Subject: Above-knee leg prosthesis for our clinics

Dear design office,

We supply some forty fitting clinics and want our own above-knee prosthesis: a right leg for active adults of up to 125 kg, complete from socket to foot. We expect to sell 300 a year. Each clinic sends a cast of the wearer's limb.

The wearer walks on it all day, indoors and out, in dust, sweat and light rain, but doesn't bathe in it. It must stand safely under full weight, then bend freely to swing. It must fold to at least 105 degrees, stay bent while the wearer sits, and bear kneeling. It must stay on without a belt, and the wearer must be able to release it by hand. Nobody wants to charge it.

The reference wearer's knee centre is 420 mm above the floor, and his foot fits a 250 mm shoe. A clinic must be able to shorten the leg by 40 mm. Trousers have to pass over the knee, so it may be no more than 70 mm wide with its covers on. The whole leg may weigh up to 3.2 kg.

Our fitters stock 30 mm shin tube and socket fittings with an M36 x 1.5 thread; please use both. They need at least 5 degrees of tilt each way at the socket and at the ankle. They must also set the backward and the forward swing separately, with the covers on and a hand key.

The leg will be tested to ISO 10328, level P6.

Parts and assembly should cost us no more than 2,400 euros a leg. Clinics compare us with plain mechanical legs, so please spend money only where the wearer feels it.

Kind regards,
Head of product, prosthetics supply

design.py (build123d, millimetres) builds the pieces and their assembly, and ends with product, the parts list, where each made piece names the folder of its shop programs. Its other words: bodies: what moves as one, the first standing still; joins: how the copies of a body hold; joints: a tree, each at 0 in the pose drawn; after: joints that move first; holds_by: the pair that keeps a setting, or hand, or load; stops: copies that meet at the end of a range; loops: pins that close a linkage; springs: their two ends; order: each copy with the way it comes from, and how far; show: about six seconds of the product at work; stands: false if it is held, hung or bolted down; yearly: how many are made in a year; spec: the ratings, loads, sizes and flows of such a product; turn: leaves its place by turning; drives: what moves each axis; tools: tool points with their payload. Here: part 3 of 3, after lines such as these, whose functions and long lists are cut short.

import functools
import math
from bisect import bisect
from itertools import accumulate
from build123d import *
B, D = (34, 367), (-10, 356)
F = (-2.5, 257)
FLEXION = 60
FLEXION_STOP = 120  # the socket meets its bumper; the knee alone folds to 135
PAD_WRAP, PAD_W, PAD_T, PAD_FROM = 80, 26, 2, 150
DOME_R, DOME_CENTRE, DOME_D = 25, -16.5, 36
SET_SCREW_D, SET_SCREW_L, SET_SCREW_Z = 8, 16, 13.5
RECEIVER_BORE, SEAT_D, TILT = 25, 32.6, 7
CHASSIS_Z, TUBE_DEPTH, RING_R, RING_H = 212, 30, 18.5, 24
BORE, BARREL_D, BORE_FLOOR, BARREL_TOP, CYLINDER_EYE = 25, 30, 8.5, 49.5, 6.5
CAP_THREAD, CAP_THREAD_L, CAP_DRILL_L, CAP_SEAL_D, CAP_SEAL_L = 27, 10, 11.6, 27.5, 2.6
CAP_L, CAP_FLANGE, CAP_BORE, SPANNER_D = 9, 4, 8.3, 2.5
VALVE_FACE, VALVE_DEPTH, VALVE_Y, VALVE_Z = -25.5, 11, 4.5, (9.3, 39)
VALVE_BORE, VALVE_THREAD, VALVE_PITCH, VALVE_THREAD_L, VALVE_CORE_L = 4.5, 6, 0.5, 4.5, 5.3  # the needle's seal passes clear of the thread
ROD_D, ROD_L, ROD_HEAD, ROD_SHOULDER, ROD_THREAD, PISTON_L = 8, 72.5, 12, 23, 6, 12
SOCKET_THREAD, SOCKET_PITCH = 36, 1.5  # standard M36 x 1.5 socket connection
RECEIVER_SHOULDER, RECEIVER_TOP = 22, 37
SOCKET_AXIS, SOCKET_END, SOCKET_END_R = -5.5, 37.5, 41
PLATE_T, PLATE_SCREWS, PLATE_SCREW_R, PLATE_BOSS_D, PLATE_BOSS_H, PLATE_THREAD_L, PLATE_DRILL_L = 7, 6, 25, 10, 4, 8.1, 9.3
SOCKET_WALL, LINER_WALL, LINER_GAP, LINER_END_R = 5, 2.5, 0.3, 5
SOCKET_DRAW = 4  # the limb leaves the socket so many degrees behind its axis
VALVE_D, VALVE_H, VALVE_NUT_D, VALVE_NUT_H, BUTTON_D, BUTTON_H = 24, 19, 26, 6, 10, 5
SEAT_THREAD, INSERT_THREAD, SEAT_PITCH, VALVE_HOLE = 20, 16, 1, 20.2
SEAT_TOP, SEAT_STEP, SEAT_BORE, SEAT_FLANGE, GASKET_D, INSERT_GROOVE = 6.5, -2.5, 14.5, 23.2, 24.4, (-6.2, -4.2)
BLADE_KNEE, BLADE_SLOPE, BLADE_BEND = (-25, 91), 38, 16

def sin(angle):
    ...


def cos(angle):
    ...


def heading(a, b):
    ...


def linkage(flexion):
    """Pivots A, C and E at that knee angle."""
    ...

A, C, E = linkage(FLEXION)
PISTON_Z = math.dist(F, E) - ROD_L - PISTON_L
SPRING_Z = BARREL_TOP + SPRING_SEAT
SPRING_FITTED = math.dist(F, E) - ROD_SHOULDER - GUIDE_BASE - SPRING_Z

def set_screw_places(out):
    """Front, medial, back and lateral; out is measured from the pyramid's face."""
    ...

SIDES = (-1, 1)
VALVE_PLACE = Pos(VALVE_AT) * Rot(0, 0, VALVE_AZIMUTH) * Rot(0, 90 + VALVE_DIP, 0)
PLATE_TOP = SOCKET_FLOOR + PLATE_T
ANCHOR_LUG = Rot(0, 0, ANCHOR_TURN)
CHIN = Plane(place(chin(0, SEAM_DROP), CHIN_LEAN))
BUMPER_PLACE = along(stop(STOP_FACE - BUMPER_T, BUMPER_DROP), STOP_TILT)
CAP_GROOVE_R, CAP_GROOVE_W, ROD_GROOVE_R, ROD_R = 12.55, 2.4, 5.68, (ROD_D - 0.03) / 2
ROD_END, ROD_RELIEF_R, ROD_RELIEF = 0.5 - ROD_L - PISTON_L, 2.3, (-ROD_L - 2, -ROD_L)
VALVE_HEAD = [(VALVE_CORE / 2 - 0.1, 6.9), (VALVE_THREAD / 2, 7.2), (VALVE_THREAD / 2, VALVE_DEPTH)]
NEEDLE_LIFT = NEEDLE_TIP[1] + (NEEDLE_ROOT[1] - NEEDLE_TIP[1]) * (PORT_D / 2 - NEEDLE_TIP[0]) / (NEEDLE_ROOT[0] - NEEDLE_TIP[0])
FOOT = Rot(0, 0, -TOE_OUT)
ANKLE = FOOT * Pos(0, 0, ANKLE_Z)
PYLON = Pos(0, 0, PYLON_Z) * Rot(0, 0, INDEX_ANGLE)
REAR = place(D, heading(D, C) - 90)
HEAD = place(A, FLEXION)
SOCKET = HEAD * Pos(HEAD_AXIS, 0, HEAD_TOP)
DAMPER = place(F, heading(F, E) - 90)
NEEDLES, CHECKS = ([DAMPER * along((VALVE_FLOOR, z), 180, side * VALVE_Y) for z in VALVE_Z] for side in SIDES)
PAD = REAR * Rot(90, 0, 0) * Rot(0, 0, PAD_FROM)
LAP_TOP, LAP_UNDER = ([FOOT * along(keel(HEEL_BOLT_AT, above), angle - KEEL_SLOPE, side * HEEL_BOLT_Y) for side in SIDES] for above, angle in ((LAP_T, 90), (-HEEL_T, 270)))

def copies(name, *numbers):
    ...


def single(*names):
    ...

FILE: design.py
def spot(frame, *point):
    return list((frame * Pos(*point)).position)


def way(frame, *direction):
    return list((frame * Pos(*direction)).position - frame.position)


def pivot(point):
    return [point[0], 0, point[1]]


def made(name, material, finish, **more):
    return {name: {"folder": name.lower().replace(" ", "_"), "material": material, "finish": finish, **more}}


def bought(name, what, material, finish, grams, **more):
    return {name: {"bought": what, "material": material, "finish": finish, "grams": grams, **more}}


def thread(male, d, pitch, start, end):
    return {"male": male, "d": d, "pitch": pitch, "from": list(start), "to": list(end)}


def put(names, direction=None, travel=30):
    return {"put": [names] if isinstance(names, str) else names, **({"from": direction, "travel": travel} if direction else {})}


def both_sides(name, *lateral):
    """Copies that go in from the lateral side, then their twins from the medial side."""
    return [put(copies(name, *lateral), LATERAL), put(copies(name, *(k + 1 for k in lateral)), MEDIAL)]


def bearing_pair(number, spacer):
    return [put(f"Needle bearing-{number}", LATERAL), put(spacer, MEDIAL, 40), put(f"Needle bearing-{number + 1}", MEDIAL)]


def knee(flexion):
    """The turn of the head on the front links, from the drawn pose to that knee angle."""
    return round(flexion - FLEXION - heading(B, linkage(flexion)[0]) + heading(B, A), 2)


LATERAL, MEDIAL, ABOVE, BELOW = [0, -1, 0], [0, 1, 0], [0, 0, 1], [0, 0, -1]
SET_SCREWS = [frame * seat for frame in (ANKLE, SOCKET) for seat in set_screw_places(SET_SCREW_L)]
SET_SCREW_NAMES = [f"{joint} screw {side}" for joint in ("ankle", "socket") for side in ("front", "medial", "back", "lateral")]
NEEDLE_NAMES = ["flexion valve", "extension valve"]
PLATE_NUMBERS = range(1, PLATE_SCREWS + 1)
WEARER = 125  # kg
LIMB_END = spot(SOCKET, 0, 0, PLATE_TOP + LINER_WALL)
BACKED_OUT, SHUT = 3.5 * 360, -round(360 * NEEDLE_LIFT / VALVE_PITCH)
ALIGNED = {"ankle alignment.tilt": 0}
ALLOY, TITANIUM = "aluminium 7075-T6", "titanium grade 5"
STAINLESS = "stainless steel 420"
# The leaves are S-glass roving in epoxy, wound along the leaf, then pressed and cured to its curve: 40 GPa, 1,400 MPa in bending and 500 in fatigue.
# Short plies in the core give the taper; those at 45 degrees keep the bolt holes from splitting. They are sized for the foot loads of ISO 10328, level P6.
LAMINATE = "filament-wound GRP"  # a panel moulded to each leaf's side view, never flat sheet or block
VALVE_WAY = way(SOCKET * VALVE_PLACE, 0, 0, 1)
COVER_GREY = "#2b3136 plastic"

product = {
    "name": "Above-knee leg prosthesis",
    "yearly": 300,
    "pieces": {
        **made("Outer socket", "PP", "#0b0b0d plastic"),
        **made("Inner socket", "LDPE", "#e4e4e2 plastic"),  # both brims are buffed round
        **made("Socket plate", ALLOY, "aluminium"),
        **made("Anchor", ALLOY, "#0d0d11 anodised", threads=[thread(False, SOCKET_THREAD, SOCKET_PITCH, (0, 0, RECEIVER_SHOULDER), (0, 0, SOCKET_END))]),
        **made("Receiver", TITANIUM, "#3a3b40 paint", threads=[thread(True, SOCKET_THREAD, SOCKET_PITCH, (0, 0, RECEIVER_SHOULDER + 3), (0, 0, RECEIVER_TOP))]),
        **made("Knee pyramid", STAINLESS, "stainless steel"),
        **made("Knee head", ALLOY, "aluminium"),
        **made("Knee cap", "PA12", "#c9ccce paint"),
        **made("Front link", ALLOY, "aluminium"),
        **made("Rear link", ALLOY, "#0d0d11 anodised"),
        **made("Chassis", ALLOY, "aluminium"),
        **made("Front pin", "bearing steel 100Cr6", "chrome"),  # the needles run on both pins: 60 HRC, ground, thin dense chrome against sweat
        **made("Rear pin", "bearing steel 100Cr6", "chrome"),
        **made("Front spacer", "acetal (POM)", "white plastic"),
        **made("Rear washer", "acetal (POM)", "dark grey plastic"),
        **made("Extension bumper", "rubber PU", "black rubber"),  # 90 Shore A
        **made("Flexion bumper", "rubber", "black rubber"),
        **made("Cylinder", ALLOY, "#45464a anodised", threads=[
            thread(False, CAP_THREAD, 1, (0, 0, BARREL_TOP - CAP_SEAL_L), (0, 0, BARREL_TOP - CAP_THREAD_L)),
            *(thread(False, VALVE_THREAD, VALVE_PITCH, (VALVE_FACE, s * VALVE_Y, z), (VALVE_FACE + VALVE_THREAD_L, s * VALVE_Y, z)) for s in SIDES for z in VALVE_Z)]),
        **made("Cylinder cap", ALLOY, "#45464a anodised", threads=[thread(True, CAP_THREAD, 1, (0, 0, -CAP_GROOVE_W), (0, 0, -CAP_L))]),
        **made("Piston", ALLOY, "aluminium", threads=[thread(False, ROD_THREAD, 1, (0, 0, PISTON_L), (0, 0, 0))]),
        **made("Piston rod", STAINLESS, "stainless steel", threads=[thread(True, ROD_THREAD, 1, (0, 0, ROD_RELIEF[0]), (0, 0, ROD_END))]),
        **made("Spring guide", "acetal (POM)", "white plastic"),
        **made("Assist spring", "spring steel", "zinc steel"),
        **made("Check spring", "stainless steel 304", "stainless steel"),
        **made("Valve needle", "brass C360", "brass", threads=[thread(True, VALVE_THREAD, VALVE_PITCH, (0, 0, VALVE_DEPTH), (0, 0, VALVE_HEAD[1][1]))]),
        **made("Check seat", "brass C360", "brass", threads=[thread(True, VALVE_THREAD, VALVE_PITCH, (0, 0, VALVE_DEPTH), (0, 0, VALVE_HEAD[1][1]))]),
        **made("Upper cover", "PA12", COVER_GREY),
        **made("Lower cover", "PA12", COVER_GREY),
        **made("Badge", "PET", "#c4c8ce plastic"),
        **made("Pylon", ALLOY, "#0d0d11 anodised"),
        **made("Tube clamp", ALLOY, "#0d0d11 anodised"),
        **made("Foot adapter", STAINLESS, "stainless steel"),
        **made("Forefoot spring", LAMINATE, "#c99a4a plastic"),
        **made("Heel spring", LAMINATE, "#c99a4a plastic"),
        **made("Heel cushion", "foam", "black rubber"),  # microcellular polyurethane, which takes a tenth of the heel's load
        **made("Foot shell", "foam", "#f2b492 plastic"),  # integral-skin polyurethane, 55 Shore A
        **bought("Sock", "knitted polyethylene foot sock, size 25", "fabric", "black fabric", 12),
        **bought("Suction valve", "screw-in one-way socket valve with release button, M16 x 1", "acetal (POM)", "black plastic", 7,
                 threads=[thread(True, INSERT_THREAD, SEAT_PITCH, (0, 0, SEAT_TOP), (0, 0, SEAT_STEP + 2))]),
        **bought("Valve seat", "flush seat ring M20 x 1, sold with the socket valve", "acetal (POM)", "black plastic", 3,
                 threads=[thread(male, d, SEAT_PITCH, (0, 0, SEAT_STEP), (0, 0, SEAT_TOP)) for male, d in ((True, SEAT_THREAD), (False, INSERT_THREAD))]),
        **bought("Valve nut", "fluted nut M20 x 1, sold with the socket valve", "acetal (POM)", "black plastic", 2, threads=[thread(False, SEAT_THREAD, SEAT_PITCH, (0, 0, 0), (0, 0, VALVE_NUT_H))]),
        **bought("Valve gasket", "conical silicone gasket, sold with the socket valve", "silicone", "white rubber", 0.1),
        **bought("Plate washer", "conical spring washer DIN 6796, 5.3 x 11 x 1.2", "spring steel", "blackened steel", 0.7),
        **bought("Needle bearing", "sealed drawn cup needle bearing HK1012-RS, 10 x 14 x 12", "bearing steel 100Cr6", "steel", 4.3),  # greased, its lip outward
        **bought("Thrust washer", "polymer thrust washer 10 x 18 x 0.5", "acetal (POM)", "dark grey plastic", 0.1),
        **bought("Bush", "polymer plain bush 6 x 8 x 8", "acetal (POM)", "dark grey plastic", 0.3),
        **bought("Eye bush", "polymer flanged bush 6 x 8 x 8, flange 12 x 1", "acetal (POM)", "dark grey plastic", 0.4),
        **bought("Rod bush", "polymer plain bush 8 x 10 x 8", "acetal (POM)", "dark grey plastic", 0.3),
        **bought("Rod wiper", "press-in rod wiper 8 x 14 x 3.5 / 5, NBR in a steel case", "rubber NBR", "black rubber", 1),
        **bought("Guide band", "scarf-cut PTFE piston guide ring 25 x 21.9 x 4", "PTFE", "brown plastic", 1, flexible=True),
        **bought("Air filter", "sintered polyethylene filter disc 4 x 1.5, 40 micron", "HDPE", "white plastic", 0.01),
        "Set screw": {"bought": "ISO4026 M8x16", "finish": "zinc steel"},
        "Pivot screw": {"bought": "ISO10642 M5x12"},
        "Plate screw": {"bought": "ISO7380 M5x12"},
        "Pinch screw": {"bought": "ISO4762 M5x16", "finish": "zinc steel"},
        "Clamp screw": {"bought": "ISO4762 M4x16", "finish": "zinc steel"},
        "Index screw": {"bought": "ISO7380 M4x5", "finish": "zinc steel"},
        "Cover screw": {"bought": "ISO10642 M3x8"},
        "Cap screw": {"bought": "ISO10642 M3x12"},
        "Cap insert": {"bought": "INSERT M3x4"},
        "Pyramid bolt": {"bought": "ISO4762 M6x16"},
        "Foot bolt": {"bought": "ISO7380 M8x25"},
        "Foot washer": {"bought": "ISO7089 M8"},
        "Heel bolt": {"bought": "ISO7380 M6x25"},
        "Heel washer": {"bought": "ISO7089 M6"},
        "Heel nut": {"bought": "ISO7040 M6"},
        "Cylinder pin": {"bought": "ISO2338 6x40"},
        "Rod pin": {"bought": "ISO2338 6x26"},
        "Piston seal": {"bought": "ORING 21x2"},
        "Rod seal": {"bought": "ORING 8x2"},
        "Cap seal": {"bought": "ORING 25x1.5"},
        "Needle seal": {"bought": "ORING 3x1"},
        "Valve seal": {"bought": "ORING 12x1.5"},
        "Check ball": {"bought": "BALL 4"},
    },
    "bodies": {
        "foot": single("Foot shell"),
        "pylon": single("Tube clamp", "Pylon", "Index screw") + copies("Clamp screw", 1, 2),
        "shin": single("Chassis", "Lower cover", "Badge", "Cylinder pin") + copies("Pinch screw", 1, 2) + copies("Cover screw", 1, 2) + copies("Rear pin", 2)
        + copies("Pivot screw", 6) + copies("Needle bearing", 3, 4) + copies("Front spacer", 2) + copies("Thrust washer", 3, 4),
        "front links": single("Upper cover") + copies("Front link", 1, 2) + copies("Front pin", 1, 2) + copies("Pivot screw", 1, 2, 3, 4),
        "rear link": single("Rear link", "Extension bumper", "Flexion bumper", "Rod pin") + copies("Needle bearing", 5, 6, 7, 8) + copies("Rear washer", 1, 2, 3, 4),
        "head": single("Knee head", "Knee cap", "Cap insert", "Cap screw", "Knee pyramid", "Rear pin") + copies("Pyramid bolt", 1, 2, 3) + copies("Pivot screw", 5)
        + copies("Needle bearing", 1, 2) + copies("Front spacer", 1) + copies("Thrust washer", 1, 2),
        "cylinder": single("Cylinder", "Cylinder cap", "Cap seal", "Rod seal", "Rod bush", "Rod wiper", "Assist spring") + copies("Check seat", 1, 2) + copies("Check ball", 1, 2)
        + copies("Check spring", 1, 2) + copies("Eye bush", 1, 2) + copies("Air filter", 1, 2, 3, 4),
        "piston": single("Piston", "Piston seal", "Guide band", "Piston rod", "Spring guide", "Bush"),
        "thigh": single("Receiver", "Anchor", "Outer socket", "Socket plate", "Inner socket", "Suction valve", "Valve seal", "Valve seat", "Valve gasket", "Valve nut")
        + copies("Clamp screw", 3) + copies("Plate washer", *PLATE_NUMBERS) + copies("Plate screw", *PLATE_NUMBERS),
        **{name: copies("Set screw", k) for k, name in enumerate(SET_SCREW_NAMES, 1)},
        **{name: copies("Valve needle", k) + copies("Needle seal", k) for k, name in enumerate(NEEDLE_NAMES, 1)},
    },
    # The leg is passive: the wearer's hip drives it, and it has no motor, sensor, supply or cable.
    "joints": [
        {"name": "ankle alignment", "type": "ball", "on": "foot", "moves": "pylon", "at": spot(ANKLE, 0, 0, DOME_CENTRE), "axis": ABOVE,
         "range": {"tilt": [-TILT, TILT], "lean": [-TILT, TILT], "turn": [-3, 3]}, "after": dict.fromkeys(SET_SCREW_NAMES[:4], BACKED_OUT), "holds_by": ["Set screw-1", "Foot adapter-1"]},
        {"name": "toe-out", "type": "hinge", "on": "pylon", "moves": "shin", "at": [0, 0, CHASSIS_Z], "axis": ABOVE, "holds_by": ["Chassis-1", "Pylon-1"]},
        {"name": "front link", "type": "hinge", "on": "shin", "moves": "front links", "at": pivot(B), "axis": LATERAL},
        {"name": "knee", "type": "hinge", "on": "front links", "moves": "head", "at": pivot(A), "axis": LATERAL, "range": [knee(0), knee(FLEXION_STOP)], "holds_by": "load", "after": ALIGNED},
        {"name": "rear link", "type": "hinge", "on": "shin", "moves": "rear link", "at": pivot(D), "axis": LATERAL},
        {"name": "cylinder swing", "type": "hinge", "on": "shin", "moves": "cylinder", "at": pivot(F), "axis": LATERAL},
        {"name": "piston stroke", "type": "slide", "on": "cylinder", "moves": "piston", "at": spot(DAMPER, 0, 0, PISTON_Z), "axis": way(DAMPER, 0, 0, 1)},
        {"name": "socket alignment", "type": "ball", "on": "head", "moves": "thigh", "at": spot(SOCKET, 0, 0, DOME_CENTRE), "axis": way(SOCKET, 0, 0, 1),
         "range": {"tilt": [-TILT, TILT], "lean": [-TILT, TILT], "turn": [-3, 3]}, "after": dict.fromkeys(SET_SCREW_NAMES[4:], BACKED_OUT), "holds_by": ["Set screw-5", "Knee pyramid-1"]},
        *({"name": name, "type": "screw", "on": "pylon" if name.startswith("ankle") else "thigh", "moves": name, "at": spot(seat), "axis": way(seat, 0, 0, 1), "pitch": 1.25,
           "range": [0, BACKED_OUT]} for name, seat in zip(SET_SCREW_NAMES, SET_SCREWS)),
        *({"name": name, "type": "screw", "on": "cylinder", "moves": name, "at": spot(seat), "axis": way(seat, 0, 0, 1), "pitch": VALVE_PITCH, "range": [SHUT, 360],
           "holds_by": [f"Needle seal-{k}", "Cylinder-1"]} for k, (name, seat) in enumerate(zip(NEEDLE_NAMES, NEEDLES), 1)),
    ],
    "loops": [{"between": ["head", "rear link"], "at": pivot(C), "axis": LATERAL}, {"between": ["piston", "rear link"], "at": pivot(E), "axis": LATERAL}],
    "stops": [{"joint": "knee", "at": knee(0), "between": ["Knee head-1", "Extension bumper-1"]},
              {"joint": "knee", "at": knee(FLEXION_STOP), "between": ["Outer socket-1", "Flexion bumper-1"]},
              *({"joint": name, "at": SHUT, "between": [f"Valve needle-{k}", "Cylinder-1"]} for k, name in enumerate(NEEDLE_NAMES, 1))],
    "springs": [{"copy": "Assist spring-1", "from": ["cylinder", spot(DAMPER, 0, 0, SPRING_Z)], "to": ["piston", spot(DAMPER, 0, 0, SPRING_Z + SPRING_FITTED)]}],
    # Set screws, pivot and plate screws, the index screw, the pyramid bolts and the foot bolts take medium threadlocker, which is not listed
    "joins": [
        ["Foot shell-1", "Sock-1", "snap"],  # the shell is stretched on, and its ledge catches the heel spring through the sock
        *([name, "Heel spring-1", "glue"] for name in copies("Heel cushion", 1, 2)),
        ["Tube clamp-1", "Pylon-1", "clamp"],
        ["Badge-1", "Lower cover-1", "glue"],
        ["Cylinder pin-1", "Chassis-1", "press"],
        ["Rod pin-1", "Rear link-1", "press"],
        *([name, "Rear link-1", "press"] for name in copies("Rear washer", 1, 2, 3, 4)),
        ["Piston-1", "Piston rod-1", "glue"],  # anaerobic sealant locks this thread and the check seats', and makes them airtight
        *([name, "Cylinder-1", "glue"] for name in copies("Check seat", 1, 2)),
        ["Cap insert-1", "Knee cap-1", "press"],  # knurled and set hot
        ["Flexion bumper-1", "Rear link-1", "glue"],
        ["Extension bumper-1", "Rear link-1", "glue"],
        *(["Upper cover-1", name, "snap"] for name in copies("Front link", 1, 2)),
        *([f"Needle bearing-{2 * k + n}", seat, "press"] for k, seat in enumerate(single("Knee head", "Chassis", "Rear link", "Rear link")) for n in (1, 2)),
        ["Bush-1", "Piston rod-1", "press"],  # bushes and wiper are sold oversize, and drawn as fitted
        *([name, "Cylinder-1", "press"] for name in copies("Eye bush", 1, 2) + copies("Air filter", 3, 4)),
        *([name, "Cylinder cap-1", "press"] for name in single("Rod bush", "Rod wiper")),
        *([f"Air filter-{k}", f"Check seat-{k}", "press"] for k in (1, 2)),
    ],
    "order": [
        put("Forefoot spring-1"),
        put("Foot adapter-1", way(FOOT, sin(BLADE_SLOPE), 0, cos(BLADE_SLOPE))),
        put(copies("Foot washer", 1, 2), way(FOOT, -sin(BLADE_SLOPE), 0, -cos(BLADE_SLOPE))),
        put(copies("Foot bolt", 1, 2), way(FOOT, -sin(BLADE_SLOPE), 0, -cos(BLADE_SLOPE)), 40),
        {"group": "heel", "steps": [put("Heel spring-1"), put(copies("Heel cushion", 1, 2), ABOVE)]},
        put("@heel", BELOW, 60),
        *(put(names, way(LAP_TOP[0], 0, 0, 1)) for names in (copies("Heel washer", 1, 2), copies("Heel bolt", 1, 2))),
        *(put(names, way(LAP_UNDER[0], 0, 0, 1)) for names in (copies("Heel washer", 3, 4), copies("Heel nut", 1, 2))),
        put("Sock-1", way(FOOT, cos(BLADE_SLOPE), 0, -sin(BLADE_SLOPE)), 220),
        put("Foot shell-1", way(FOOT, cos(BLADE_SLOPE), 0, -sin(BLADE_SLOPE)), 220),
        put("Tube clamp-1", ABOVE),
        *(put(f"Set screw-{k}", way(SET_SCREWS[k - 1], 0, 0, 1), 17) for k in (1, 2, 3, 4)),
        {"group": "pylon", "steps": [put("Pylon-1"), put("Index screw-1", way(PYLON, 1, 0, 0))]},
        put("@pylon", ABOVE, 40),
        put(copies("Clamp screw", 1, 2), way(FOOT, 0, 1, 0)),
        {"group": "cap", "steps": [put("Cylinder cap-1"), put("Rod seal-1", way(DAMPER, 0, 0, -1), 10), put("Cap seal-1", way(DAMPER, 0, 0, -1), 12),
                                   *(put(name, way(DAMPER, 0, 0, 1), 15) for name in single("Rod bush", "Rod wiper"))]},
        {"group": "plunger", "steps": [put("Piston rod-1"), put("Bush-1", LATERAL), *(put(name, way(DAMPER, 0, 0, -1), 70) for name in ("Spring guide-1", "Assist spring-1", "@cap")),
                                       put("Piston-1", way(DAMPER, 0, 0, -1)), *(put(name, way(DAMPER, 0, 0, -1), 12) for name in single("Piston seal", "Guide band"))]},
        *({"group": name, "steps": [put(f"Valve needle-{k}"), put(f"Needle seal-{k}", way(DAMPER, 1, 0, 0), 10)]} for k, name in enumerate(NEEDLE_NAMES, 1)),
        {"group": "damper", "steps": [put("Cylinder-1"), *both_sides("Eye bush", 1), put("@plunger", way(DAMPER, 0, 0, 1), 50),
                                      *(put(copies(name, 1, 2), way(DAMPER, -1, 0, 0), 20) for name in ("Check spring", "Check ball", "Check seat", "Air filter")), put(copies("Air filter", 3, 4), LATERAL, 10),
                                      *(put(f"@{name}", way(DAMPER, -1, 0, 0), 20) for name in NEEDLE_NAMES)]},
        {"group": "rear link", "steps": [put("Rear link-1"), *both_sides("Needle bearing", 5, 7), *both_sides("Rear washer", 1, 3), put("Extension bumper-1", way(REAR * BUMPER_PLACE, 0, 0, 1)),
                                         put("Flexion bumper-1", way(PAD, cos(PAD_WRAP / 2), sin(PAD_WRAP / 2), 0), 10), put("@damper", way(DAMPER, 0, 0, -1)), put("Rod pin-1", LATERAL)]},
        {"group": "knee cap", "steps": [put("Knee cap-1"), put("Cap insert-1", way(HEAD * CHIN.location, -1, 0, 0), 10)]},
        {"group": "head", "steps": [put("Knee head-1"), *bearing_pair(1, "Front spacer-1"), put("Knee pyramid-1", way(HEAD, 0, 0, 1)),
                                    put(copies("Pyramid bolt", 1, 2, 3), way(HEAD, 0, 0, -1), 45), put("@knee cap", way(HEAD * CHIN.location, 0, 0, -1)), put("Cap screw-1", way(HEAD * CHIN.location, -1, 0, 0))]},
        {"group": "knee", "steps": [put("Chassis-1"), *bearing_pair(3, "Front spacer-2"), put("@rear link", [-1, 0, 0], 70), put(["Cylinder pin-1", "Rear pin-2"], LATERAL, 45),
                                    put("Pivot screw-6", MEDIAL), put("@head", way(HEAD * CHIN.location, 1, 0, 0), 40), put("Rear pin-1", LATERAL, 45), put("Pivot screw-5", MEDIAL),
                                    put(copies("Front pin", 1, 2), LATERAL, 50), *both_sides("Thrust washer", 1, 3), *both_sides("Front link", 1), *both_sides("Pivot screw", 1, 3),
                                    put("Lower cover-1", BELOW, 170), put(copies("Cover screw", 1, 2), [-1, 0, 0]), put("Badge-1", [1, 0, 0]), put("Upper cover-1", [1, 0, 0], 70)]},
        put("@knee", ABOVE, 45),
        put(copies("Pinch screw", 1, 2), LATERAL, 40),
        {"group": "valve seat", "steps": [put("Valve seat-1"), put("Valve gasket-1", VALVE_WAY)]},
        {"group": "valve", "steps": [put("Suction valve-1"), put("Valve seal-1", way(SOCKET * VALVE_PLACE, 0, 0, -1), 10)]},

        {"group": "socket", "steps": [put("Outer socket-1"), put("Anchor-1", way(SOCKET, 0, 0, -1)), put("Socket plate-1", way(SOCKET, 0, 0, 1), 330),
                                      *(put(copies(name, *PLATE_NUMBERS), way(SOCKET, 0, 0, 1), 330) for name in ("Plate washer", "Plate screw")),
                                      put("Inner socket-1", way(SOCKET, -sin(SOCKET_DRAW), 0, cos(SOCKET_DRAW)), 330),
                                      {"put": ["@valve seat"], "path": [way(SOCKET * VALVE_PLACE, 0, 0, -40), way(SOCKET, 0, 0, 300)]}, put("Valve nut-1", VALVE_WAY), put("@valve", VALVE_WAY),
                                      put("Receiver-1", way(SOCKET, 0, 0, -1)), put("Clamp screw-3", way(SOCKET * ANCHOR_LUG, 0, 1, 0), 50)]},
        put("@socket", way(SOCKET, 0, 0, 1)),
        *(put(f"Set screw-{k}", way(SET_SCREWS[k - 1], 0, 0, 1), 17) for k in (5, 6, 7, 8)),
    ],
    "show": [{"move": {**ALIGNED, "knee": knee(0)}, "seconds": 1}, {"move": {**ALIGNED, "knee": knee(65)}, "seconds": 0.8}, {"move": {**ALIGNED, "knee": knee(0)}, "seconds": 0.8},
             {"move": {**ALIGNED, "knee": knee(FLEXION_STOP)}, "seconds": 2.2}, {"move": {**ALIGNED, "knee": 0}, "seconds": 1.2}],
    "drives": [],
    "stands": False,  # it hangs on the wearer's thigh
    "tools": [{"on": "Inner socket-1", "at": LIMB_END, "payload_kg": WEARER}],
    "spec": {
        "grams": 2600,
        "loads": [{"on": "Inner socket-1", "newtons": round(9.81 * WEARER), "way": BELOW, "at": LIMB_END}],
        "mates": [["Receiver-1", "M36x1.5"]],
    },
}
